**Kick-off memo: shaft seal for upright agitators**

Our customers stir solvents in closed vessels that run under vacuum in one batch and under pressure in the next. They want a shaft seal that lets no vapour out and sheds no wear dust into the product. We will offer a magnetic fluid rotary seal, delivered as a complete cartridge that a fitter slides over the shaft and bolts to the lid. We expect to sell 120 a year, all of one size.

**What it must fit**
- Vessel pad after DIN 28141: 275 mm across, eight M20 studs on a 240 mm circle, register bore 204 mm, at least 6 mm deep.
- Shaft: 75 mm h8, plain, carried by the agitator's own bearings. It may not be machined.
- Our standard shaft guard sits on top, on eight M8 screws on a 136 mm circle.
- The plant has nitrogen, and clean water at 25 °C, up to 5 l/min for each seal. Fittings are G1/4. Hoses can reach the seal only from one side, within a sector of 120°.

**Duty**
- Vessel from 0.01 mbar absolute to 3 bar over atmosphere.
- Nitrogen and solvent vapour, -10 to 120 °C. No liquid reaches the seal.
- Up to 700 rpm, continuously.
- Helium leak no more than 1e-8 Pa m³/s.
- Two years between overhauls.
- No bearing grease, plating or paint where vessel gas can reach.

**Limits**
- No more than 250 mm high above the pad face, because the coupling sits there.
- No more than 45 kg. It is lowered onto the shaft by a hoist.
- Factory cost of 3,500 euros at most.

Processes and suppliers are open. Please come back with a layout, the numbers behind it, and a plain statement of what still has to be tested.

---

I lay the cartridge out for more than the brief asks: 0.001 mbar, 3.5 bar, 800 rpm and gas at 135 °C. Heights below are in mm from its vessel end; the pad face is at 5.

The fluid seals on a turning sleeve with a land of 105. I take pressure on that whole circle, as if the agitator's bearings gave no help. That is 8,659 mm² × 0.35 MPa = 3.0 kN upward, and 0.88 kN downward under vacuum, plus about 70 N of rotor weight. For the drive I allow 10 Nm at a cold start. Running drag I estimate at 3 Nm, or 250 W at 800 rpm.

**Where the bearings go**

The textbook layout puts a bearing on each side of the magnets, which centres the teeth best. Here the lower one would sit in solvent vapour with its grease, and the brief forbids that. So both bearings go above the magnets, on the air side.

The price is overhang. The lowest tooth is 75 below the middle of the lower bearing, and the bearings are 52 apart, so a tilt of 0.01 between them becomes 0.014 at that tooth. Using all 250 of height would spread the bearings to 83. It would also add 31 mm of housing, sleeve and spacer: 31 × 19,200 mm² × 7.9e-6 = 4.7 kg, which uses up the mass limit. I stay at 52.

The bearings are stock 6019, sealed and greased for life. The lower is tight in the housing between a shoulder and a snap ring, and takes the thrust. The upper outer ring slides, and a wave spring on a spacer pushes it up with 1,200 N. That exceeds the 950 N of vacuum and weight, so the bearings' own play stays taken up.

**Holding 3 bar with a liquid**

Magnets send flux through one pole shoe, across the gap, along the sleeve and back through the other shoe. Fluid gathers at each tooth as a closed ring. A ring holds the fluid's magnetisation times the field difference across it. At 50 kA/m and 0.56 T that is 0.28 bar, cold and centred. Warm and 0.07 off centre I expect 0.13 bar. Sixteen teeth would then hold 2.1 bar, which is too little. Two shoes of sixteen hold 4.2.

The gap is 0.15. I estimate that fits, run-out and warmth take 0.06 of it at the lowest tooth, and 0.13 if every error is at its worst. A gap of 0.10 could therefore touch. Teeth are 0.5 wide with grooves 1.1 wide and 1.5 deep, ten gaps, so the field drops between them.

A single ring magnet would be neat, but it is made to order and brittle. The cost aim decides for twenty stock discs of 15 x 8 in a drilled carrier. The carrier is 8.1 thick, so the shoes bear on it and not on the magnets. I estimate 3.8 mWb in all. The sleeve under the land has 4,235 mm², which gives 0.9 T. A land of 95, level with the bearings, would run at 1.4 T, close to saturation, and would leave no shoulder for the lower bearing.

Sleeve and shoes must be magnetic and may not be plated, so plain carbon steel is out. The sleeve is 17-4PH, aged hard for the lip seals and set screws; the shoes are 430. Housing, carrier and purge ring are 304, which is non-magnetic and gives the flux no short cut.

**Heat and vapour**

The oil in the fluid should stay under 80 °C, which gas at 135 °C rules out without cooling. Each shoe has a water channel, 5 wide and 5 deep, between two O-rings. At 2 l/min a shoe, 125 W warms the water by less than 1 K. I estimate the sleeve at 55 to 70 °C.

Below the shoes, a purge ring carries a PTFE lip seal and leads nitrogen in above it at 0.3 bar over the vessel. This keeps vapour off the fluid and nearly unloads the lip.

All five hose ports lie within the allowed sector, midway between studs. The lower shoe's channel is at 34.5, almost level with the flange's top at 35, so its two holes slope 12° down to come out in the rim.

**The body and what it is bolted to**

A plain cylinder as wide as the flange would add 27,400 mm² × 130 × 7.9e-6 = 28 kg. I neck the body to 195 above a flange of 270 x 30. That leaves 22.5 to a stud's axis, and an M20 socket needs 20.5. A body of 200 would block it. The wall of 25 comes from the cover screws and ports; pressure stresses it by about 1 MPa.

The flange seats metal to metal. A PTFE gasket lies in a groove round the spigot, squeezed from 3 to 2.6 and shut in so that it cannot creep away.

The shaft has no key, so a collar drives the sleeve. Six M10 set screws grip the shaft and six stand in pockets of the sleeve. Two O-rings in the sleeve's bore turn with the shaft and seal statically.

**Making and assembling 120 a year**

No mould or casting pays at this number. The metal parts are turned, most are drilled, and the fits that centre the sleeve and the teeth are ground. The housing's bores are ground in one holding, and so are each shoe's rim and teeth. Snap rings replace threaded retainers. Bearings, magnets, seals, spring, rings and screws are stock.

The lower bearing goes onto the sleeve, and both go into the warmed housing from above. Snap ring, spacer, spring, first circlip, upper bearing and second circlip follow. On the bench, the carrier is laid on one shoe and filled with magnets. The second shoe is let down in a screw jig by its tapped holes, because it pulls with about 1.7 kN. Each tooth gets 0.15 ml of fluid.

This stack goes in from below. The bore guides it before the teeth reach the land, and the teeth pass no journal or circlip groove. The purge ring and its snap ring shut it in with 0.1 end play, which does no harm on a plain land. The O-rings keep the shoes from turning: 10 Nm is 138 N at the bore, spread over four rings 455 mm round.

Cover, collar, set screws and cover screws follow. Last come the eyes, the gasket, which travels lying on the flange, and the fill plug, whose pin keeps the carrier's fill hole in line.

**Check against the brief**

- **3 bar:** to be tested. With purge the teeth see 3.3 bar against an estimated 4.2 at 0.07 off centre. If all errors add up, only 0.02 of gap is left on one side and that margin shrinks. This is the weakest point of the layout. Should the teeth give way, solvent vapour could catch fire, so the bearing room needs a port piped to a safe vent, its bore still to be worked out. Before the stack goes in, no sleeve may pass that lies more than 0.04 off the bore's centre at the height of the lowest tooth; the shoe's play in the bore can add 0.03.
- **0.01 mbar:** to be tested. The purge must be off and its port pumped with the vessel, or the room above the lip bleeds gas slowly.
- **-10 to 120 °C and 700 rpm:** to be tested. Both need the water running. Inlet and outlet are only 90° apart, so the short way round takes more of the flow. How warm the fluid gets along the long way must be worked out before release.
- **Helium leak and two years between overhauls:** to be tested. The lower bearing's life suffices by sum: thrust and spring load it with 4.2 kN, times 1.5 because the load is axial, against a rating of about 60 kN. That gives some 20,000 h at 700 rpm; two years are 17,520 h. Fluid can be topped up through the fill port with the vessel vented.
- **No wear dust:** missed with the purge off, to be tested with it on. The foot lip touches the sleeve. The purge nearly unloads it, but with the purge off it can shed a little PTFE. A ring that clears the sleeve must replace the lip, and the nitrogen must then be metered, because 0.3 bar across an open gap would keep filling a closed vessel. How much the vessel can take, and how the fluid bears the vapour that comes up with the purge off, is open.
- **No grease, plating or paint in vessel gas:** met up to the lower shoe's teeth, missed behind them. The stock magnets are nickel-plated, and gas that breaks through those teeth reaches them. With the purge on, it is mostly nitrogen. The magnets must be bare samarium-cobalt, dearer and weaker, in a size still to be worked out for the same 3.8 mWb.
- **Pad:** met; flange 270, eight holes of 22 on 240, spigot 203.88 x 5 in a register of 204 x 6.
- **Shaft:** met, with a bore of 75.05 on 75 h8 and no machining. The cup points do mark it, and the marks must be dressed before the O-rings slide back over them.
- **Guard:** met; eight M8 on 136. The cover's screw heads are sunk 13 deep, because on top of the cover they would stand 12.5 high and keep a guard wider than 150 from seating. The 3 of cover left under them lies on the housing and is only squeezed. The eyes stand just outside 150 too, and must be taken out before a wider guard goes on.
- **Water:** met; 4 l/min of the 5 available.
- **Hoses:** met; port axes span 90°, about 102° over the spot faces, within 120°. The vent port must lie among them, and has room above the purge port.
- **Height:** met; 219 above the pad, limit 250.
- **Mass:** met; about 40 kg, limit 45. On the hoist it hangs from two M8 eyes, 20 kg each; their rated load must be had from the supplier.
- **Cost:** not costed; parts and hours must be priced against the 3,500 euros before release. Stock bearings and disc magnets, snap rings and the absence of tooling serve it.

**Not yet in the model that follows**

- Vent port, clear foot ring, bare magnets: no release without them.

design.py (build123d, millimetres) builds the pieces and their assembly, and ends with product, the parts list, where each made piece names the folder of its shop programs. Its other words: bodies: what moves as one, the first standing still; joins: how the copies of a body hold; joints: a tree, each at 0 in the pose drawn; flexible: thin and springy; order: each copy with the way it comes from, and how far; show: about six seconds of the product at work; stands: false if it is held, hung or bolted down; mounted: what a wall, door or bench holds; comes_out: pulls right out; part_of: the larger machine; yearly: how many are made in a year; spec: the ratings, loads, sizes and flows of such a product; fills: oil, gas, sand, potting or vacuum in a vessel, not drawn.

FILE: design.py
"""Magnetic fluid rotary seal: a flanged cartridge for an upright agitator shaft of 75 mm."""
from math import cos, radians

from build123d import *


SHAFT_D = 75
SHAFT_BORE = SHAFT_D + 0.05  # ISO 286 F8, on an h8 shaft
EDGE = 0.5  # chamfer on plain edges
LEAD_L, LEAD_R = 3, 1.2  # lead-in for O-rings, along and across the axis; lips get twice that (ISO 6194)
SLIP = 0.1  # play of the rings that only lie in the housing's bore
UNDERCUT_D, BORE_UNDERCUT_D, UNDERCUT_W = 94, 146, 1.5  # run-outs for the grinding wheel
PITCH = {6: 1, 8: 1.25, 10: 1.5}
TAP_DRILL = {6: 5, 8: 6.8, 10: 8.5}

# Bought parts
BEARING_D, BEARING_OD, BEARING_W, RACE_D = 95, 145, 24, 111  # 6019
CLIP_T, CLIP_GROOVE_D, CLIP_GROOVE_W = 3, 91.5, 3.15  # DIN 471
WAVE_BORE, WAVE_D, WAVE_T, WAVES, WAVE_H, WAVE_FREE = 133, 144, 1.5, 6, 4, 6.3  # 1200 N once the bearings' play is out
MAGNET_D, MAGNET_H, MAGNETS = 15, 8, 20
SHAFT_RING_D, SHAFT_CORD, SHAFT_GLAND_D, SHAFT_GLAND_W = 74, 3.5, 80.4, 4.4  # squeezed 23%
POLE_RING_D, POLE_CORD, POLE_GLAND_D, POLE_GLAND_W = 140, 2.5, 141.1, 3.15  # squeezed 22%
LIP_D, LIP_OD, FOOT_LIP_W, COVER_LIP_W = 95, 120, 10, 12  # DIN 3760
SNAP_T, SNAP_B, SNAP_DEPTH, SNAP_GROOVE_W = 2.5, 4, 1.15, 2.7  # snap rings SB
SCREW_D, HEAD_D, WASHER_T, SET_D, CUP_D = 10, 16, 2.5, 10, 6
SCREW_L, SHAFT_SET_L, SLEEVE_SET_L = 20, 16, 12
EYE_D, EYE_WIRE, EYE_H, EYE_BASE_D, EYE_BASE_H = 33, 6, 20.5, 17, 9
EYE_THREAD, EYE_SHANK = 8, 13

# Fill plug. It shuts the hole by which the fluid is topped up, and its pin keys the magnet carrier.
PLUG_FLATS, PLUG_HEAD_D, PLUG_HEAD_H, PLUG_EDGE = 15.875, 19, 12, 1.5  # 5/8 inch hexagon bar, spanner 16
DOME_D, DOME_H, DOME_R = 10, 6, 4
PLUG_ANGLE = 14  # clears the M20 nut beside it, and its socket
PLUG_THREAD, PLUG_PITCH, PLUG_L, PLUG_NECK_D, PLUG_NECK_L = 10, 1, 13, 8.5, 2
PIN_D, PIN_REACH = 4, 27
PLUG_CORD, PORT_GLAND_D, PORT_GLAND_H = 2, 14, 1.55  # squeezed 22%
PORT_FACE_D, PORT_FACE_H, PORT_TAP_H, PORT_DRILL_H = 20, 1, 15, 18

# Housing. Bolt circle, holes for M20 and spigot follow the agitator seal pad (DIN 28141).
FLANGE_D, FLANGE_T, FLANGE_EDGE = 270, 30, 1
BOLT_CIRCLE, BOLT_HOLE, BOLTS = 240, 22, 8
SPIGOT_D, SPIGOT_H = 203.88, 5  # 204 e7
BODY_D, HOUSING_H, FOOT_R = 195, 165, 2
GASKET_BORE, GASKET_D, GASKET_T = 203.6, 213.5, 3  # clings to the spigot
GASKET_GROOVE_D, GASKET_GROOVE_H = 216, 2.6  # shuts the gasket in, squeezed 13%; the flange seats on metal
BORE_D, SEAT_D = BEARING_OD, BEARING_OD - 0.02  # H6, and M6 at the lower bearing
MOUTH_D, SNAP_Z = 150, 2.5
WEB_D, WEB_H = 134, 5  # the shoulder between shoes and bearings
RELIEF_D, RELIEF_W, RELIEF_FLOOR = 146.6, 9, 5.5  # lets O-rings pass the cross holes unharmed
SCREW_CIRCLE, SCREWS = 168, 8
SCREW_TAP_H, SCREW_DRILL_H = 20, 25
PIPE_THREAD, PIPE_PITCH, PIPE_DRILL = 13.157, 1.337, 11.8  # G1/4 (ISO 228)
PIPE_FACE_H, PIPE_TAP_H, PIPE_DRILL_H, CROSS_HOLE = 3, 12, 15, 5
WATER_ANGLES, PURGE_ANGLE, WATER_SLANT = (67.5, 157.5), 112.5, 12  # at the back, between the bolts
FLANGE_Z = SPIGOT_H + FLANGE_T

# Purge ring. It carries the foot lip seal and leads nitrogen in above it.
PURGE_BOSS_D, PURGE_BOSS_Z, PURGE_BORE, PURGE_TOP = 132, 0.5, 107, 22
PURGE_RIM_D, PURGE_RIM_T, PURGE_GLAND_Z = MOUTH_D - 0.4, 2, 12
PURGE_Z, PURGE_HOLE, PURGE_HOLES, VENT_H = 19, 3, 4, 0.5
PURGE_RIM_Z = SNAP_Z + SNAP_T
MOUTH_H = SNAP_Z + SNAP_GROOVE_W + PURGE_RIM_T
FOOT_SEAT_Z = SNAP_Z + SNAP_GROOVE_W + FOOT_LIP_W

# Magnetic stack
SHOE_H, SHOE_D = 25, BORE_D - 0.03  # g6 in the housing's H6 bore, both ground
LAND_D, GAP = 105, 0.15
TEETH, TOOTH_W, GROOVE_W, GROOVE_DEPTH = 16, 0.5, 1.1, 1.5  # 0.28 bar a tooth, 0.13 warm and off centre
CHANNEL_D, CHANNEL_W = 135, 5  # cooling water
POLE_GLAND_Z = (4, SHOE_H - 4)
JACK_CIRCLE, JACK_THREAD, JACKS, JACK_TAP_H, JACK_DRILL_H = 122, 6, 4, 9, 12  # to lower and pull a shoe by
CARRIER_BORE, CARRIER_H = LAND_D + 1, MAGNET_H + 0.1  # the shoes bear on the carrier, not on the magnets
MAGNET_CIRCLE, MAGNET_HOLE, FILL_HOLE, KEY_DEPTH = 126, 15.5, 2.5, 4
END_PLAY = 0.1  # the stack is shut in, not clamped
SPACER_H, SPACER_BORE = 21.5, 130
RING_D = BORE_D - SLIP
TOOTH_D = LAND_D + 2 * GAP
ROOT_D = TOOTH_D + 2 * GROOVE_DEPTH
TOOTH_PITCH = TOOTH_W + GROOVE_W
FIRST_TOOTH = (SHOE_H - TEETH * TOOTH_PITCH + GROOVE_W) / 2

# Heights, from the vessel up. Both bearings lie on the air side: the lower locates, the upper slides above the wave spring.
CARRIER_Z = PURGE_TOP + SHOE_H
FILL_Z = CARRIER_Z + CARRIER_H / 2
SHOE_Z = (PURGE_TOP, CARRIER_Z + CARRIER_H)
WATER_Z = [z + SHOE_H / 2 for z in SHOE_Z]
RELIEF_Z = sorted([PURGE_Z, FILL_Z, *WATER_Z])
POLE_RING_Z = [PURGE_GLAND_Z] + [z + gland for z in SHOE_Z for gland in POLE_GLAND_Z]
WEB_Z = SHOE_Z[1] + SHOE_H + END_PLAY
SHOULDER_Z = WEB_Z + WEB_H
SEAT_TOP = SHOULDER_Z + BEARING_W
SPACER_Z = SEAT_TOP + SNAP_T
WAVE_Z = SPACER_Z + SPACER_H
BEARING_Z = (SHOULDER_Z, WAVE_Z + WAVE_H)
CLIP_Z = (BEARING_Z[1] - CLIP_T, BEARING_Z[1] + BEARING_W)

# Cover
COVER_T, SEAM_EDGE = 16, 0.3
COVER_SEAT_H, COVER_BORE, COVER_SPIGOT_H, SCREW_HOLE = 13, 97, 3, 11
HEAD_BORE, HEAD_SINK = 18, 13  # sinks the screw heads, so that a wide guard lies flat
SPARE_CIRCLE, SPARE_THREAD, SPARES = 136, 8, 8
SPARE_TAP_H, SPARE_DRILL_H = 8, 12
SPARE_ANGLE, EYE_ANGLE, EYES = 22.5, 67.5, 2
COVER_TOP = HOUSING_H + COVER_T

# Drive collar
COLLAR_D, COLLAR_H, COLLAR_Z = 112, 40, 184
COLLAR_SEAT_D, COLLAR_SEAT_H = 90, 23
SLEEVE_ROW, SHAFT_ROW = 8, 32  # heights of the set screws on the collar
SETS, SET_ANGLE, SET_CSK = 6, 43, 11

# Sleeve, drawn at its height in the housing
SLEEVE_Z, LAND_Z, SLEEVE_TOP = 1, 18, COLLAR_Z + COLLAR_SEAT_H
JOURNAL_D, WAIST_D = BEARING_D + 0.01, BEARING_D - 0.1  # k5, and free beside the seats
NECK_D, NECK_Z = COLLAR_SEAT_D - 0.05, COLLAR_Z - 1
SHAFT_RING_Z = (SLEEVE_Z + 7, SLEEVE_TOP - 7)
POCKET_D, POCKET_FLOOR_R = 10.5, 43  # the lower set screws stand in these
SET_R = POCKET_FLOOR_R + SLEEVE_SET_L  # the upper row stands one turn short of the shaft
SET_OUT, SET_TURN = (360 * (SET_R - SHAFT_SET_L - tip) / PITCH[SET_D] for tip in (COLLAR_D / 2 + 1, SHAFT_D / 2))
SET_ANGLES = [SET_ANGLE + i * 360 / SETS for i in range(SETS)]

UP = (Align.CENTER, Align.CENTER, Align.MIN)
DOWN = (Align.CENTER, Align.CENTER, Align.MAX)


def annulus(bore, outside, z=0):
    with BuildSketch(Plane.XY.offset(z)) as ring:
        Circle(outside / 2)
        Circle(bore / 2, mode=Mode.SUBTRACT)
    return ring.sketch


def rims(builder, *places):
    """The circular edges at these (diameter, height) places."""
    return [edge for edge in builder.edges().filter_by(GeomType.CIRCLE) for d, z in places
            if abs(2 * edge.radius - d) < 0.001 and abs(edge.arc_center.Z - z) < 0.001]


def radial(radius, z, count=1, start=0):
    """Places round the axis whose own z points outward."""
    return [Rot(Z=start + i * 360 / count) * Pos(radius, 0, z) * Rot(Y=90) for i in range(count)]


def port(outside, z, angle, sunk=PIPE_FACE_H, slant=0):
    """The spot face of a port that meets the bore at height z, and the length of its hole."""
    length = (outside - BORE_D) / 2 / cos(radians(slant)) - sunk
    return radial(BORE_D / 2, z, start=angle)[0] * Rot(Y=slant) * Pos(Z=length), length


FILL_PORT, FILL_L = port(BODY_D, FILL_Z, PLUG_ANGLE, PORT_FACE_H)
WATER_PORTS = [[port(FLANGE_D, WATER_Z[0], angle, slant=WATER_SLANT) for angle in WATER_ANGLES],
               [port(BODY_D, WATER_Z[1], angle) for angle in WATER_ANGLES]]
PIPE_PORTS = [*WATER_PORTS[0], *WATER_PORTS[1], port(FLANGE_D, PURGE_Z, PURGE_ANGLE)]


def lead_in(d, z, across, along):
    """Cuts a lead-in at the edge (d, z); across and along are the ways into the metal."""
    with BuildSketch(Plane.XZ) as wedge:
        with BuildLine():
            Polyline((d / 2, z), (d / 2 + across * LEAD_R, z), (d / 2, z + along * LEAD_L), close=True)
        make_face()
    revolve(wedge.sketch, Axis.Z, mode=Mode.SUBTRACT)


def hexagon(flats, z):
    with BuildSketch(Plane.XY.offset(z)) as outline:
        RegularPolygon(flats / 2, 6, major_radius=False)
    return outline.sketch


def make_housing():
    with BuildPart() as housing:
        extrude(annulus(WEB_D, BODY_D), HOUSING_H)
        extrude(annulus(WEB_D, SPIGOT_D), SPIGOT_H)
        extrude(annulus(WEB_D, FLANGE_D, SPIGOT_H), FLANGE_T)
        extrude(annulus(SPIGOT_D, GASKET_GROOVE_D, SPIGOT_H), GASKET_GROOVE_H, mode=Mode.SUBTRACT)
        for d, z, height in (
                (MOUTH_D, 0, MOUTH_H), (MOUTH_D + 2 * SNAP_DEPTH, SNAP_Z, SNAP_GROOVE_W),
                (BORE_D, 0, WEB_Z), (BORE_UNDERCUT_D, WEB_Z, -UNDERCUT_W),
                (SEAT_D, SHOULDER_Z, BEARING_W), (BORE_UNDERCUT_D, SHOULDER_Z, UNDERCUT_W),
                (BORE_D, SEAT_TOP, HOUSING_H), (BORE_D + 2 * SNAP_DEPTH, SEAT_TOP, SNAP_GROOVE_W)):
            extrude(annulus(LAND_D, d, z), height, mode=Mode.SUBTRACT)
        for z in RELIEF_Z:
            with BuildSketch(Plane.XZ):
                Polygon((BORE_D / 2, z - RELIEF_W / 2), (RELIEF_D / 2, z - RELIEF_FLOOR / 2),
                        (RELIEF_D / 2, z + RELIEF_FLOOR / 2), (BORE_D / 2, z + RELIEF_W / 2), align=None)
            revolve(axis=Axis.Z, mode=Mode.SUBTRACT)
        lead_in(BORE_D, MOUTH_H, 1, 1)
        fillet(rims(housing, (BODY_D, FLANGE_Z)), FOOT_R)
        chamfer(rims(housing, (FLANGE_D, SPIGOT_H), (FLANGE_D, FLANGE_Z), (SPIGOT_D, 0)), FLANGE_EDGE)
        chamfer(rims(housing, (MOUTH_D, 0), (BORE_D, HOUSING_H)), EDGE)
        chamfer(rims(housing, (BODY_D, HOUSING_H)), SEAM_EDGE)
        with PolarLocations(BOLT_CIRCLE / 2, BOLTS):
            Hole(BOLT_HOLE / 2)
        with Locations((0, 0, HOUSING_H)), PolarLocations(SCREW_CIRCLE / 2, SCREWS):
            Hole(SCREW_D / 2, SCREW_TAP_H)
            Hole(TAP_DRILL[SCREW_D] / 2, SCREW_DRILL_H)
        for place, length in (FILL_PORT, FILL_L), *PIPE_PORTS:
            with Locations(place):
                Cylinder(PORT_FACE_D / 2, PLUG_HEAD_H, align=UP, mode=Mode.SUBTRACT)
                Hole(CROSS_HOLE / 2, length + 1)
        with Locations([place for place, _ in PIPE_PORTS]):
            Hole(PIPE_THREAD / 2, PIPE_TAP_H)
            Hole(PIPE_DRILL / 2, PIPE_DRILL_H)
        with Locations(FILL_PORT):
            Hole(PORT_GLAND_D / 2, PORT_GLAND_H)
            Hole(PLUG_THREAD / 2, PORT_TAP_H)
            Hole((PLUG_THREAD - PLUG_PITCH) / 2, PORT_DRILL_H)
    return housing.part


def make_cover():
    with BuildPart() as cover:
        extrude(annulus(COVER_BORE, BODY_D), COVER_T)
        extrude(annulus(WEB_D, RING_D), -COVER_SPIGOT_H)
        Cylinder(LIP_OD / 2, COVER_SEAT_H, align=UP, mode=Mode.SUBTRACT)
        chamfer(rims(cover, (BODY_D, 0)), SEAM_EDGE)
        chamfer(rims(cover, (BODY_D, COVER_T), (RING_D, -COVER_SPIGOT_H), (LIP_OD, 0)), EDGE)
        with Locations((0, 0, COVER_T)), PolarLocations(SCREW_CIRCLE / 2, SCREWS):
            Hole(HEAD_BORE / 2, HEAD_SINK)
            Hole(SCREW_HOLE / 2)
        with PolarLocations(SCREW_CIRCLE / 2, EYES, EYE_ANGLE):
            Hole(EYE_THREAD / 2)
        with Locations((0, 0, COVER_T)), PolarLocations(SPARE_CIRCLE / 2, SPARES, SPARE_ANGLE):
            Hole(SPARE_THREAD / 2, SPARE_TAP_H)
            Hole(TAP_DRILL[SPARE_THREAD] / 2, SPARE_DRILL_H)
    return cover.part


def make_sleeve():
    with BuildPart() as sleeve:
        for d, low, high in ((LIP_D, SLEEVE_Z, LAND_Z), (LAND_D, LAND_Z, SHOULDER_Z),
                             (WAIST_D, SHOULDER_Z, NECK_Z), (NECK_D, NECK_Z, SLEEVE_TOP)):
            extrude(annulus(SHAFT_BORE, d, low), high - low)
        for z in BEARING_Z:
            extrude(annulus(SHAFT_BORE, JOURNAL_D, z), BEARING_W)
        extrude(annulus(UNDERCUT_D, LAND_D, SHOULDER_Z), UNDERCUT_W, mode=Mode.SUBTRACT)
        for z in CLIP_Z:
            extrude(annulus(CLIP_GROOVE_D, LAND_D, z + CLIP_T / 2), CLIP_GROOVE_W / 2, both=True, mode=Mode.SUBTRACT)
        with Locations([(0, 0, z) for z in SHAFT_RING_Z]):
            Cylinder(SHAFT_GLAND_D / 2, SHAFT_GLAND_W, mode=Mode.SUBTRACT)
        lead_in(LIP_D, SLEEVE_Z, -2, 2)
        lead_in(LAND_D, LAND_Z, -1, 1)
        lead_in(WAIST_D, NECK_Z, -2, -2)
        chamfer(rims(sleeve, (SHAFT_BORE, SLEEVE_Z), (SHAFT_BORE, SLEEVE_TOP), (NECK_D, SLEEVE_TOP)), EDGE)
        with Locations(radial(POCKET_FLOOR_R, COLLAR_Z + SLEEVE_ROW, SETS, SET_ANGLE)):
            Cylinder(POCKET_D / 2, SLEEVE_SET_L, align=UP, mode=Mode.SUBTRACT)
    return sleeve.part


def make_pole_shoe():
    """Its underside faces the magnets."""
    with BuildPart() as shoe:
        extrude(annulus(ROOT_D, SHOE_D), SHOE_H)
        chamfer(rims(shoe, (SHOE_D, 0), (SHOE_D, SHOE_H)), EDGE)
        extrude(annulus(CHANNEL_D, BORE_D, SHOE_H / 2), CHANNEL_W / 2, both=True, mode=Mode.SUBTRACT)
        for z in POLE_GLAND_Z:
            extrude(annulus(POLE_GLAND_D, BORE_D, z), POLE_GLAND_W / 2, both=True, mode=Mode.SUBTRACT)
        for i in range(TEETH):
            extrude(annulus(TOOTH_D, ROOT_D, FIRST_TOOTH + i * TOOTH_PITCH), TOOTH_W)
        with Locations((0, 0, SHOE_H)), PolarLocations(JACK_CIRCLE / 2, JACKS):
            Hole(JACK_THREAD / 2, JACK_TAP_H)
            Hole(TAP_DRILL[JACK_THREAD] / 2, JACK_DRILL_H)
    return shoe.part


def make_magnet_carrier():
    """All magnets lie north up: the flux runs through one shoe, the sleeve and the other shoe."""
    with BuildPart() as carrier:
        extrude(annulus(CARRIER_BORE, RING_D), CARRIER_H)
        chamfer(carrier.edges().filter_by(GeomType.CIRCLE), EDGE)
        with PolarLocations(MAGNET_CIRCLE / 2, MAGNETS, 180 / MAGNETS):
            Hole(MAGNET_HOLE / 2)
        with Locations(radial(RING_D / 2 - KEY_DEPTH, CARRIER_H / 2)):
            CounterSinkHole(FILL_HOLE / 2, CROSS_HOLE / 2, RING_D - CARRIER_BORE, 118)
    return carrier.part


def make_spacer():
    with BuildPart() as spacer:
        extrude(annulus(SPACER_BORE, RING_D), SPACER_H)
        chamfer(spacer.edges().filter_by(GeomType.CIRCLE), EDGE)
    return spacer.part


def make_purge_ring():
    """Drawn at its height in the housing."""
    with BuildPart() as ring:
        extrude(annulus(PURGE_BORE, PURGE_BOSS_D, PURGE_BOSS_Z), PURGE_TOP - PURGE_BOSS_Z)
        extrude(annulus(PURGE_BORE, RING_D, PURGE_RIM_Z), PURGE_TOP - PURGE_RIM_Z)
        extrude(annulus(PURGE_BORE, PURGE_RIM_D, PURGE_RIM_Z), PURGE_RIM_T)
        Cylinder(LIP_OD / 2, FOOT_SEAT_Z, align=UP, mode=Mode.SUBTRACT)
        extrude(annulus(LAND_D, LIP_OD + 2 * SNAP_DEPTH, SNAP_Z), SNAP_GROOVE_W, mode=Mode.SUBTRACT)
        extrude(annulus(POLE_GLAND_D, BORE_D, PURGE_GLAND_Z), POLE_GLAND_W / 2, both=True, mode=Mode.SUBTRACT)
        extrude(annulus(LAND_D, WEB_D, PURGE_TOP), -VENT_H, mode=Mode.SUBTRACT)  # vents the shoe's tapped holes
        chamfer(rims(ring, (RING_D, PURGE_TOP), (PURGE_BOSS_D, PURGE_BOSS_Z), (LIP_OD, PURGE_BOSS_Z)), EDGE)
        with Locations(radial(RING_D / 2, PURGE_Z, PURGE_HOLES)):
            Hole(PURGE_HOLE / 2, RING_D - PURGE_BORE)
    return ring.part


def make_drive_collar():
    with BuildPart() as collar:
        extrude(annulus(SHAFT_BORE, COLLAR_D), COLLAR_H)
        Cylinder(COLLAR_SEAT_D / 2, COLLAR_SEAT_H, align=UP, mode=Mode.SUBTRACT)
        chamfer(rims(collar, (COLLAR_D, 0), (COLLAR_D, COLLAR_H), (COLLAR_SEAT_D, 0),
                     (SHAFT_BORE, COLLAR_SEAT_H), (SHAFT_BORE, COLLAR_H)), EDGE)
        for row in SLEEVE_ROW, SHAFT_ROW:
            with Locations(radial(COLLAR_D / 2, row, SETS, SET_ANGLE)):
                Hole(SET_D / 2, COLLAR_D / 4)
                Cone(SET_CSK / 2 - 2, SET_CSK / 2, 2, align=DOWN, mode=Mode.SUBTRACT)
    return collar.part


def make_fill_plug():
    with BuildPart() as plug:
        Cylinder(PLUG_HEAD_D / 2, PLUG_HEAD_H, align=UP)
        chamfer(rims(plug, (PLUG_HEAD_D, PLUG_HEAD_H)), PLUG_EDGE)
        extrude(hexagon(PLUG_FLATS, 0), PLUG_HEAD_H, mode=Mode.INTERSECT)
        Cylinder(DOME_D / 2, PLUG_HEAD_H + DOME_H, align=UP)
        fillet(rims(plug, (DOME_D, PLUG_HEAD_H + DOME_H)), DOME_R)
        Cylinder(PLUG_THREAD / 2, PLUG_L, align=DOWN)
        chamfer(rims(plug, (PLUG_THREAD, -PLUG_L)), (PLUG_THREAD - PLUG_NECK_D) / 2)
        extrude(annulus(PLUG_NECK_D, PLUG_FLATS), -PLUG_NECK_L, mode=Mode.SUBTRACT)
        Cylinder(PIN_D / 2, PIN_REACH, align=DOWN)
        chamfer(rims(plug, (PIN_D, -PIN_REACH)), EDGE)
    return plug.part


def make_gasket():
    with BuildPart() as gasket:
        extrude(annulus(GASKET_BORE, GASKET_D), GASKET_T)
    return gasket.part


def make_magnet():
    with BuildPart() as magnet:
        Cylinder(MAGNET_D / 2, MAGNET_H, align=UP)
        chamfer(magnet.edges().filter_by(GeomType.CIRCLE), 0.2)
    return magnet.part


def make_bearing_inner():
    with BuildPart() as ring:
        extrude(annulus(BEARING_D, RACE_D), BEARING_W)
    return ring.part


def make_bearing_outer():
    with BuildPart() as ring:  # with balls and cage
        extrude(annulus(RACE_D + 0.2, BEARING_OD, 0.3), BEARING_W - 0.6)
        extrude(annulus(SPACER_BORE, BEARING_OD), BEARING_W)
        chamfer(rims(ring, (BEARING_OD, 0), (BEARING_OD, BEARING_W)), 1)
    return ring.part


def make_circlip():
    with BuildPart() as clip:
        with BuildSketch():
            with Locations((-2, 0)):
                Circle(CLIP_GROOVE_D / 2 + 6.5)
            with Locations((CLIP_GROOVE_D / 2 + 4, 0)), GridLocations(0, 14, 1, 2):
                Circle(4.5)
                Circle(1.75, mode=Mode.SUBTRACT)
            Circle(CLIP_GROOVE_D / 2, mode=Mode.SUBTRACT)
            Rectangle(BEARING_D, 6, align=(Align.MIN, Align.CENTER), mode=Mode.SUBTRACT)
        extrude(amount=CLIP_T)
    return clip.part


def make_wave_spring():
    rise = (WAVE_H - WAVE_T) / 2
    with BuildLine() as edges:
        for d in WAVE_BORE, WAVE_D:
            Spline([Vector(d / 2, 0, rise * (1 - cos(radians(WAVES * a)))).rotate(Axis.Z, a) for a in range(0, 360, 5)], periodic=True)
    with BuildPart() as spring:
        add(Solid.extrude(Face.make_surface_from_curves(*edges.edges()), (0, 0, WAVE_T)))
    return spring.part


def make_snap_ring(bore):
    d = bore + 2 * SNAP_DEPTH
    with BuildPart() as ring:
        extrude(annulus(d - 2 * SNAP_B, d), SNAP_T)
        Box(d, 10, SNAP_T, align=(Align.MAX, Align.CENTER, Align.MIN), mode=Mode.SUBTRACT)
    return ring.part


def make_lip_seal(width, grip):
    """Open side down; lip and rim stand into their seats by grip."""
    r, rim = LIP_D / 2, LIP_OD / 2 + grip
    with BuildPart() as seal:
        with BuildSketch(Plane.XZ):
            Polygon((rim, 0), (rim, width), (r + 1, width), (r + 1, 7), (r - grip, 4), (r + 1, 2.5),
                    (r + 3, 2.5), (r + 3, width - 2.5), (rim - 2.5, width - 2.5), (rim - 2.5, 0), align=None)
        revolve(axis=Axis.Z)
    return seal.part


def make_o_ring(bore, cord):
    with BuildPart() as ring:
        Torus((bore + cord) / 2, cord / 2)
    return ring.part


def make_cover_screw():
    with BuildPart() as screw:
        Cylinder(HEAD_D / 2, SCREW_D, align=UP)
        Cylinder(SCREW_D / 2, SCREW_L, align=DOWN)
        chamfer(rims(screw, (HEAD_D, SCREW_D), (SCREW_D, -SCREW_L)), 0.8)
        extrude(hexagon(8, SCREW_D), -5.5, mode=Mode.SUBTRACT)
    return screw.part


def make_spring_washer():
    with BuildPart() as washer:  # pressed flat
        extrude(annulus(SCREW_D + 0.2, HEAD_D), WASHER_T)
        Box(HEAD_D, 0.6, WASHER_T, align=(Align.MAX, Align.CENTER, Align.MIN), mode=Mode.SUBTRACT)
    return washer.part


def make_set_screw(length):
    with BuildPart() as screw:
        Cylinder(SET_D / 2, length, align=DOWN)
        chamfer(rims(screw, (SET_D, 0)), 0.6)
        chamfer(rims(screw, (SET_D, -length)), (SET_D - CUP_D) / 2 - 0.2)
        with Locations((0, 0, -length)):
            Cone(CUP_D / 2, 0, 1.7, align=UP, mode=Mode.SUBTRACT)
        extrude(hexagon(5, 0), -4.5, mode=Mode.SUBTRACT)
    return screw.part


def make_lifting_eye():
    with BuildPart() as eye:
        Cylinder(EYE_BASE_D / 2, EYE_BASE_H, align=UP)
        fillet(rims(eye, (EYE_BASE_D, EYE_BASE_H)), 1)
        with Locations((0, 0, EYE_H)):
            Torus((EYE_D - EYE_WIRE) / 2, EYE_WIRE / 2, rotation=(0, -90, 0))
        Cylinder(EYE_THREAD / 2, EYE_SHANK, align=DOWN)
    return eye.part


if __name__ == "__main__":
    shoe, magnet, clip, eye = make_pole_shoe(), make_magnet(), make_circlip(), make_lifting_eye()
    inner, outer = make_bearing_inner(), make_bearing_outer()
    pole_ring, shaft_ring = make_o_ring(POLE_RING_D, POLE_CORD), make_o_ring(SHAFT_RING_D, SHAFT_CORD)
    screw, washer = make_cover_screw(), make_spring_washer()
    shaft_set, sleeve_set = make_set_screw(SHAFT_SET_L), make_set_screw(SLEEVE_SET_L)
    screw_places = [Pos(Z=COVER_TOP - HEAD_SINK) * place for place in PolarLocations(SCREW_CIRCLE / 2, SCREWS)]
    carrier_place = Pos(Z=CARRIER_Z) * Rot(Z=PLUG_ANGLE)
    assembly = Compound(children=[
        Location() * make_housing(),  # Housing-1
        Pos(Z=HOUSING_H) * make_cover(),  # Cover-1
        Location() * make_sleeve(),  # Sleeve-1
        Pos(Z=COLLAR_Z) * make_drive_collar(),  # Drive collar-1
        Pos(Z=FLANGE_Z) * make_gasket(),  # Gasket-1
        Rot(Z=PURGE_ANGLE) * make_purge_ring(),  # Purge ring-1
        Pos(Z=SPACER_Z) * make_spacer(),  # Spacer-1
        Pos(Z=WAVE_Z) * make_wave_spring(),  # Wave spring-1
        carrier_place * make_magnet_carrier(),  # Magnet carrier-1
        *[carrier_place * place * magnet for place in PolarLocations(MAGNET_CIRCLE / 2, MAGNETS, 180 / MAGNETS)],  # Magnet
        Pos(Z=CARRIER_Z) * Rot(X=180) * shoe,  # Pole shoe-1
        Pos(Z=SHOE_Z[1]) * shoe,  # Pole shoe-2
        *[Pos(Z=z) * pole_ring for z in POLE_RING_Z],  # Pole O-ring
        *[Pos(Z=z) * shaft_ring for z in SHAFT_RING_Z],  # Shaft O-ring
        *[Pos(Z=z) * inner for z in BEARING_Z],  # Bearing inner ring
        *[Pos(Z=z) * outer for z in BEARING_Z],  # Bearing outer ring
        *[Pos(Z=z) * clip for z in CLIP_Z],  # Circlip
        Pos(Z=SEAT_TOP) * make_snap_ring(BORE_D),  # Bearing snap ring-1
        Pos(Z=FOOT_SEAT_Z - FOOT_LIP_W) * make_lip_seal(FOOT_LIP_W, 0.04),  # Foot lip seal-1
        Pos(Z=SNAP_Z) * make_snap_ring(LIP_OD),  # Snap ring-1
        Pos(Z=SNAP_Z) * make_snap_ring(MOUTH_D),  # Outer snap ring-1
        Pos(Z=HOUSING_H + COVER_SEAT_H - COVER_LIP_W) * make_lip_seal(COVER_LIP_W, 0.2),  # Cover lip seal-1
        *[place * washer for place in screw_places],  # Spring washer
        *[place * Pos(Z=WASHER_T) * screw for place in screw_places],  # Cover screw
        *[Pos(Z=COVER_TOP) * place * eye for place in PolarLocations(SCREW_CIRCLE / 2, EYES, EYE_ANGLE)],  # Lifting eye
        *[place * shaft_set for place in radial(SET_R, COLLAR_Z + SHAFT_ROW, SETS, SET_ANGLE)],  # Shaft set screw
        *[place * sleeve_set for place in radial(SET_R, COLLAR_Z + SLEEVE_ROW, SETS, SET_ANGLE)],  # Sleeve set screw
        FILL_PORT * Pos(Z=-PORT_GLAND_H / 2) * make_o_ring(PLUG_THREAD, PLUG_CORD),  # Plug O-ring-1
        FILL_PORT * make_fill_plug(),  # Fill plug-1
    ])


def copies(name, count):
    return [f"{name}-{i + 1}" for i in range(count)]


def outward(angle):
    return list(Vector(1, 0, 0).rotate(Axis.Z, angle))


def put(*names, way=(0, 0, 1), travel=SLEEVE_TOP + 10):
    return {"put": names, "from": way, "travel": travel}


def thread(d, pitch, length):
    return [{"male": True, "d": d, "pitch": pitch, "from": [0, 0, 0], "to": [0, 0, -length]}]


def within(place, depth=0):
    """The point on a port's axis that lies depth under its spot face."""
    return list((place * Pos(Z=-depth)).position)


BELOW = (0, 0, -1)
VESSEL_SIDE = copies("Pole O-ring", 2) + [f"{name}-1" for name in (
    "Housing", "Gasket", "Sleeve", "Shaft O-ring", "Snap ring", "Outer snap ring", "Foot lip seal", "Purge ring", "Pole shoe")]

product = {
    "name": "Magnetic fluid rotary seal",
    "yearly": 120,
    "pieces": {
        "Housing": {"folder": "housing", "material": "stainless steel 304", "finish": "stainless steel"},
        "Cover": {"folder": "cover", "material": "stainless steel 304", "finish": "stainless steel"},
        "Sleeve": {"folder": "sleeve", "material": "stainless steel 17-4PH", "finish": "stainless steel"},
        "Drive collar": {"folder": "drive_collar", "material": "stainless steel 304", "finish": "stainless steel"},
        "Pole shoe": {"folder": "pole_shoe", "material": "stainless steel 430", "finish": "stainless steel"},
        "Magnet carrier": {"folder": "magnet_carrier", "material": "stainless steel 304", "finish": "stainless steel"},
        "Spacer": {"folder": "spacer", "material": "stainless steel 304", "finish": "stainless steel"},
        "Purge ring": {"folder": "purge_ring", "material": "stainless steel 304", "finish": "stainless steel"},
        "Fill plug": {"folder": "fill_plug", "material": "stainless steel 316", "finish": "stainless steel",
                      "threads": thread(PLUG_THREAD, PLUG_PITCH, PLUG_L)},
        "Gasket": {"folder": "gasket", "material": "PTFE", "finish": "white plastic"},
        "Magnet": {"bought": f"disc magnet {MAGNET_D}x{MAGNET_H} N42SH", "material": "magnet NdFeB", "finish": "nickel", "grams": 10.6},
        **{name: {"bought": "BEARING 6019-2RS C4", "material": "bearing steel 100Cr6", "finish": "steel"}  # greased for life
           for name in ("Bearing inner ring", "Bearing outer ring")},
        "Circlip": {"bought": "circlip DIN 471 95x3", "material": "spring steel", "finish": "blackened steel", "flexible": True},
        "Wave spring": {"bought": f"wave spring washer {WAVE_BORE}x{WAVE_D}x{WAVE_T}, {WAVES} waves, free height {WAVE_FREE}",
                        "material": "spring steel", "finish": "blackened steel"},
        **{name: {"bought": f"snap ring (circlip) for bores SB {bore}, stainless", "material": "stainless spring steel 301",
                  "finish": "stainless steel", "flexible": True}
           for name, bore in (("Snap ring", LIP_OD), ("Outer snap ring", MOUTH_D), ("Bearing snap ring", BORE_D))},
        "Plug O-ring": {"bought": f"ORING {PLUG_THREAD}x{PLUG_CORD}", "material": "rubber FKM", "finish": "black rubber"},
        "Pole O-ring": {"bought": f"ORING {POLE_RING_D}x{POLE_CORD}", "material": "rubber FKM", "finish": "black rubber"},
        "Shaft O-ring": {"bought": f"ORING {SHAFT_RING_D}x{SHAFT_CORD}", "material": "rubber FKM", "finish": "black rubber"},
        "Foot lip seal": {"bought": f"PTFE lip seal {LIP_D}x{LIP_OD}x{FOOT_LIP_W}, stainless case, 10 bar",
                          "material": "PTFE", "finish": "stainless steel"},
        "Cover lip seal": {"bought": f"radial shaft seal DIN 3760 AS {LIP_D}x{LIP_OD}x{COVER_LIP_W} FKM, greased between its lips",
                           "material": "rubber FKM", "finish": "black rubber"},
        "Cover screw": {"bought": f"ISO4762 M{SCREW_D}x{SCREW_L}", "material": "stainless steel 304", "finish": "stainless steel"},
        "Spring washer": {"bought": "spring washer DIN 7980 M10 A2", "material": "stainless spring steel 301", "finish": "stainless steel"},
        **{name: {"bought": f"set screw ISO4029 M{SET_D}x{length}, cup point", "material": "stainless steel 304",
                  "finish": "stainless steel", "threads": thread(SET_D, PITCH[SET_D], length)}
           for name, length in (("Shaft set screw", SHAFT_SET_L), ("Sleeve set screw", SLEEVE_SET_L))},
        "Lifting eye": {"bought": "lifting eye bolt M8 A2", "material": "stainless steel 304", "finish": "stainless steel",
                        "threads": thread(EYE_THREAD, PITCH[EYE_THREAD], EYE_SHANK)},
    },
    "bodies": {
        "stator": ["Housing-1"],
        "rotor": ["Sleeve-1", "Drive collar-1", *copies("Bearing inner ring", 2), *copies("Circlip", 2),
                  *copies("Shaft O-ring", 2), *copies("Sleeve set screw", SETS)],
        **{f"set screw {n}": [f"Shaft set screw-{n}"] for n in range(1, SETS + 1)},
    },
    "joins": [
        ["Bearing inner ring-1", "Sleeve-1", "press"],
        ["Bearing inner ring-2", "Sleeve-1", "press"],
        ["Bearing outer ring-1", "Housing-1", "press"],
        ["Foot lip seal-1", "Purge ring-1", "press"],  # between its shoulder and the snap ring; sold 0.2 tight
        ["Cover lip seal-1", "Cover-1", "press"],
        *[[name, "Pole shoe-1", "magnet"] for name in copies("Magnet", MAGNETS)],
        *[[name, "Drive collar-1", "glue"] for name in copies("Sleeve set screw", SETS)],  # thread locker
        ["Gasket-1", "Housing-1", "rests"],  # as delivered; on the vessel it lies in the groove round the spigot
    ],
    "joints": [
        {"name": "shaft", "type": "hinge", "on": "stator", "moves": "rotor", "at": [0, 0, SPACER_Z], "axis": [0, 0, 1]},
        # The agitator's shaft, which is not drawn, stops these; they get thread locker on site
        *[{"name": f"lock {n}", "type": "screw", "on": "rotor", "moves": f"set screw {n}", "at": [0, 0, COLLAR_Z + SHAFT_ROW],
           "axis": outward(angle + 180), "pitch": PITCH[SET_D], "range": [SET_OUT, SET_TURN], "comes_out": True}
          for n, angle in enumerate(SET_ANGLES, 1)],
    ],
    "order": [
        put("Housing-1"),
        {"group": "sleeve", "steps": [
            put("Sleeve-1"),
            put("Shaft O-ring-1", way=BELOW, travel=20),
            put("Shaft O-ring-2", travel=20),
            put("Bearing inner ring-1", "Bearing outer ring-1")]},  # warmed to 80 C, it slides over the upper seat
        put("@sleeve"),  # into the warmed housing
        put("Bearing snap ring-1"),
        put("Spacer-1"),
        put("Wave spring-1"),
        put("Circlip-1"),
        put("Bearing inner ring-2", "Bearing outer ring-2"),
        put("Circlip-2"),
        {"group": "stack", "steps": [
            put("Pole shoe-1"),
            put("Magnet carrier-1", travel=20),
            put(*copies("Magnet", MAGNETS), travel=20),
            put("Pole shoe-2", travel=40),  # let down in a screw jig by its tapped holes
            put(*copies("Pole O-ring", len(POLE_RING_Z))[1:], travel=70)]},  # then each tooth is dosed with 0.15 ml of fluid
        put("@stack", way=BELOW, travel=90),  # the bore guides it, and both bearings already centre the sleeve
        {"group": "foot", "steps": [
            put("Purge ring-1"),
            put("Pole O-ring-1", travel=20),
            put("Foot lip seal-1", way=BELOW, travel=25),
            put("Snap ring-1", way=BELOW, travel=20)]},
        put("@foot", way=BELOW, travel=30),
        put("Outer snap ring-1", way=BELOW, travel=20),
        {"group": "cover", "steps": [put("Cover-1"), put("Cover lip seal-1", way=BELOW, travel=25)]},
        put("@cover"),
        put("Drive collar-1", travel=30),
        *[put(f"Sleeve set screw-{n}", f"Shaft set screw-{n}", way=outward(angle), travel=20) for n, angle in enumerate(SET_ANGLES, 1)],
        put(*copies("Spring washer", SCREWS), travel=50),
        put(*copies("Cover screw", SCREWS), travel=80),
        put(*copies("Lifting eye", EYES), travel=60),
        put("Gasket-1"),
        put("Plug O-ring-1", way=outward(PLUG_ANGLE), travel=50),
        put("Fill plug-1", way=outward(PLUG_ANGLE), travel=50),
    ],
    "show": [{"move": {f"lock {n}": SET_TURN for n in range(1, SETS + 1)}, "seconds": 1.5},
             {"move": {"shaft": 720}, "seconds": 4.5, "steady": True}],
    "part_of": "agitator of a vacuum and pressure vessel",
    "stands": False,
    "mounted": ["Housing-1"],
    # The fluid, of 50 kA/m, stands as a ring at each tooth
    "fills": [{"in": name, "of": "magnetic fluid (magnetite in oil)", "litres": 0.0024} for name in copies("Pole shoe", 2)],
    "spec": {
        "size": [FLANGE_D, FLANGE_D, COLLAR_Z + COLLAR_H], "grams": 40000,
        "mates": [["Housing-1", f"PCD {BOLT_CIRCLE}", [0, 0, SPIGOT_H], BELOW],
                  ["Sleeve-1", f"shaft {SHAFT_D} h8", [0, 0, SLEEVE_Z], BELOW],
                  *[["Housing-1", "G1/4", within(place), list(place.z_axis.direction)] for place, _ in PIPE_PORTS]],
        # 2 l/min of water a shoe keeps the fluid under 80 C. Nitrogen at 0.3 bar over the vessel unloads the foot lip
        # and keeps vapour off the fluid; for fine vacuum its port is pumped with the vessel.
        "flows": [{"of": "water", "bar": 3, "in": within(inlet, 2), "out": within(outlet, 2), "bore": 4}
                  for (inlet, _), (outlet, _) in WATER_PORTS],
        "vacuum": VESSEL_SIDE, "wetted": VESSEL_SIDE,
        "meets": ["N2", "solvent vapour"], "mbar": 0.001, "bar": 3.5, "range_c": [-10, 135], "rpm": 800,  # range_c is the gas's
        "loads": [{"in": "Housing-1", "bar": 3.5}, {"joint": "shaft", "newton_metres": 10}],
    },
}
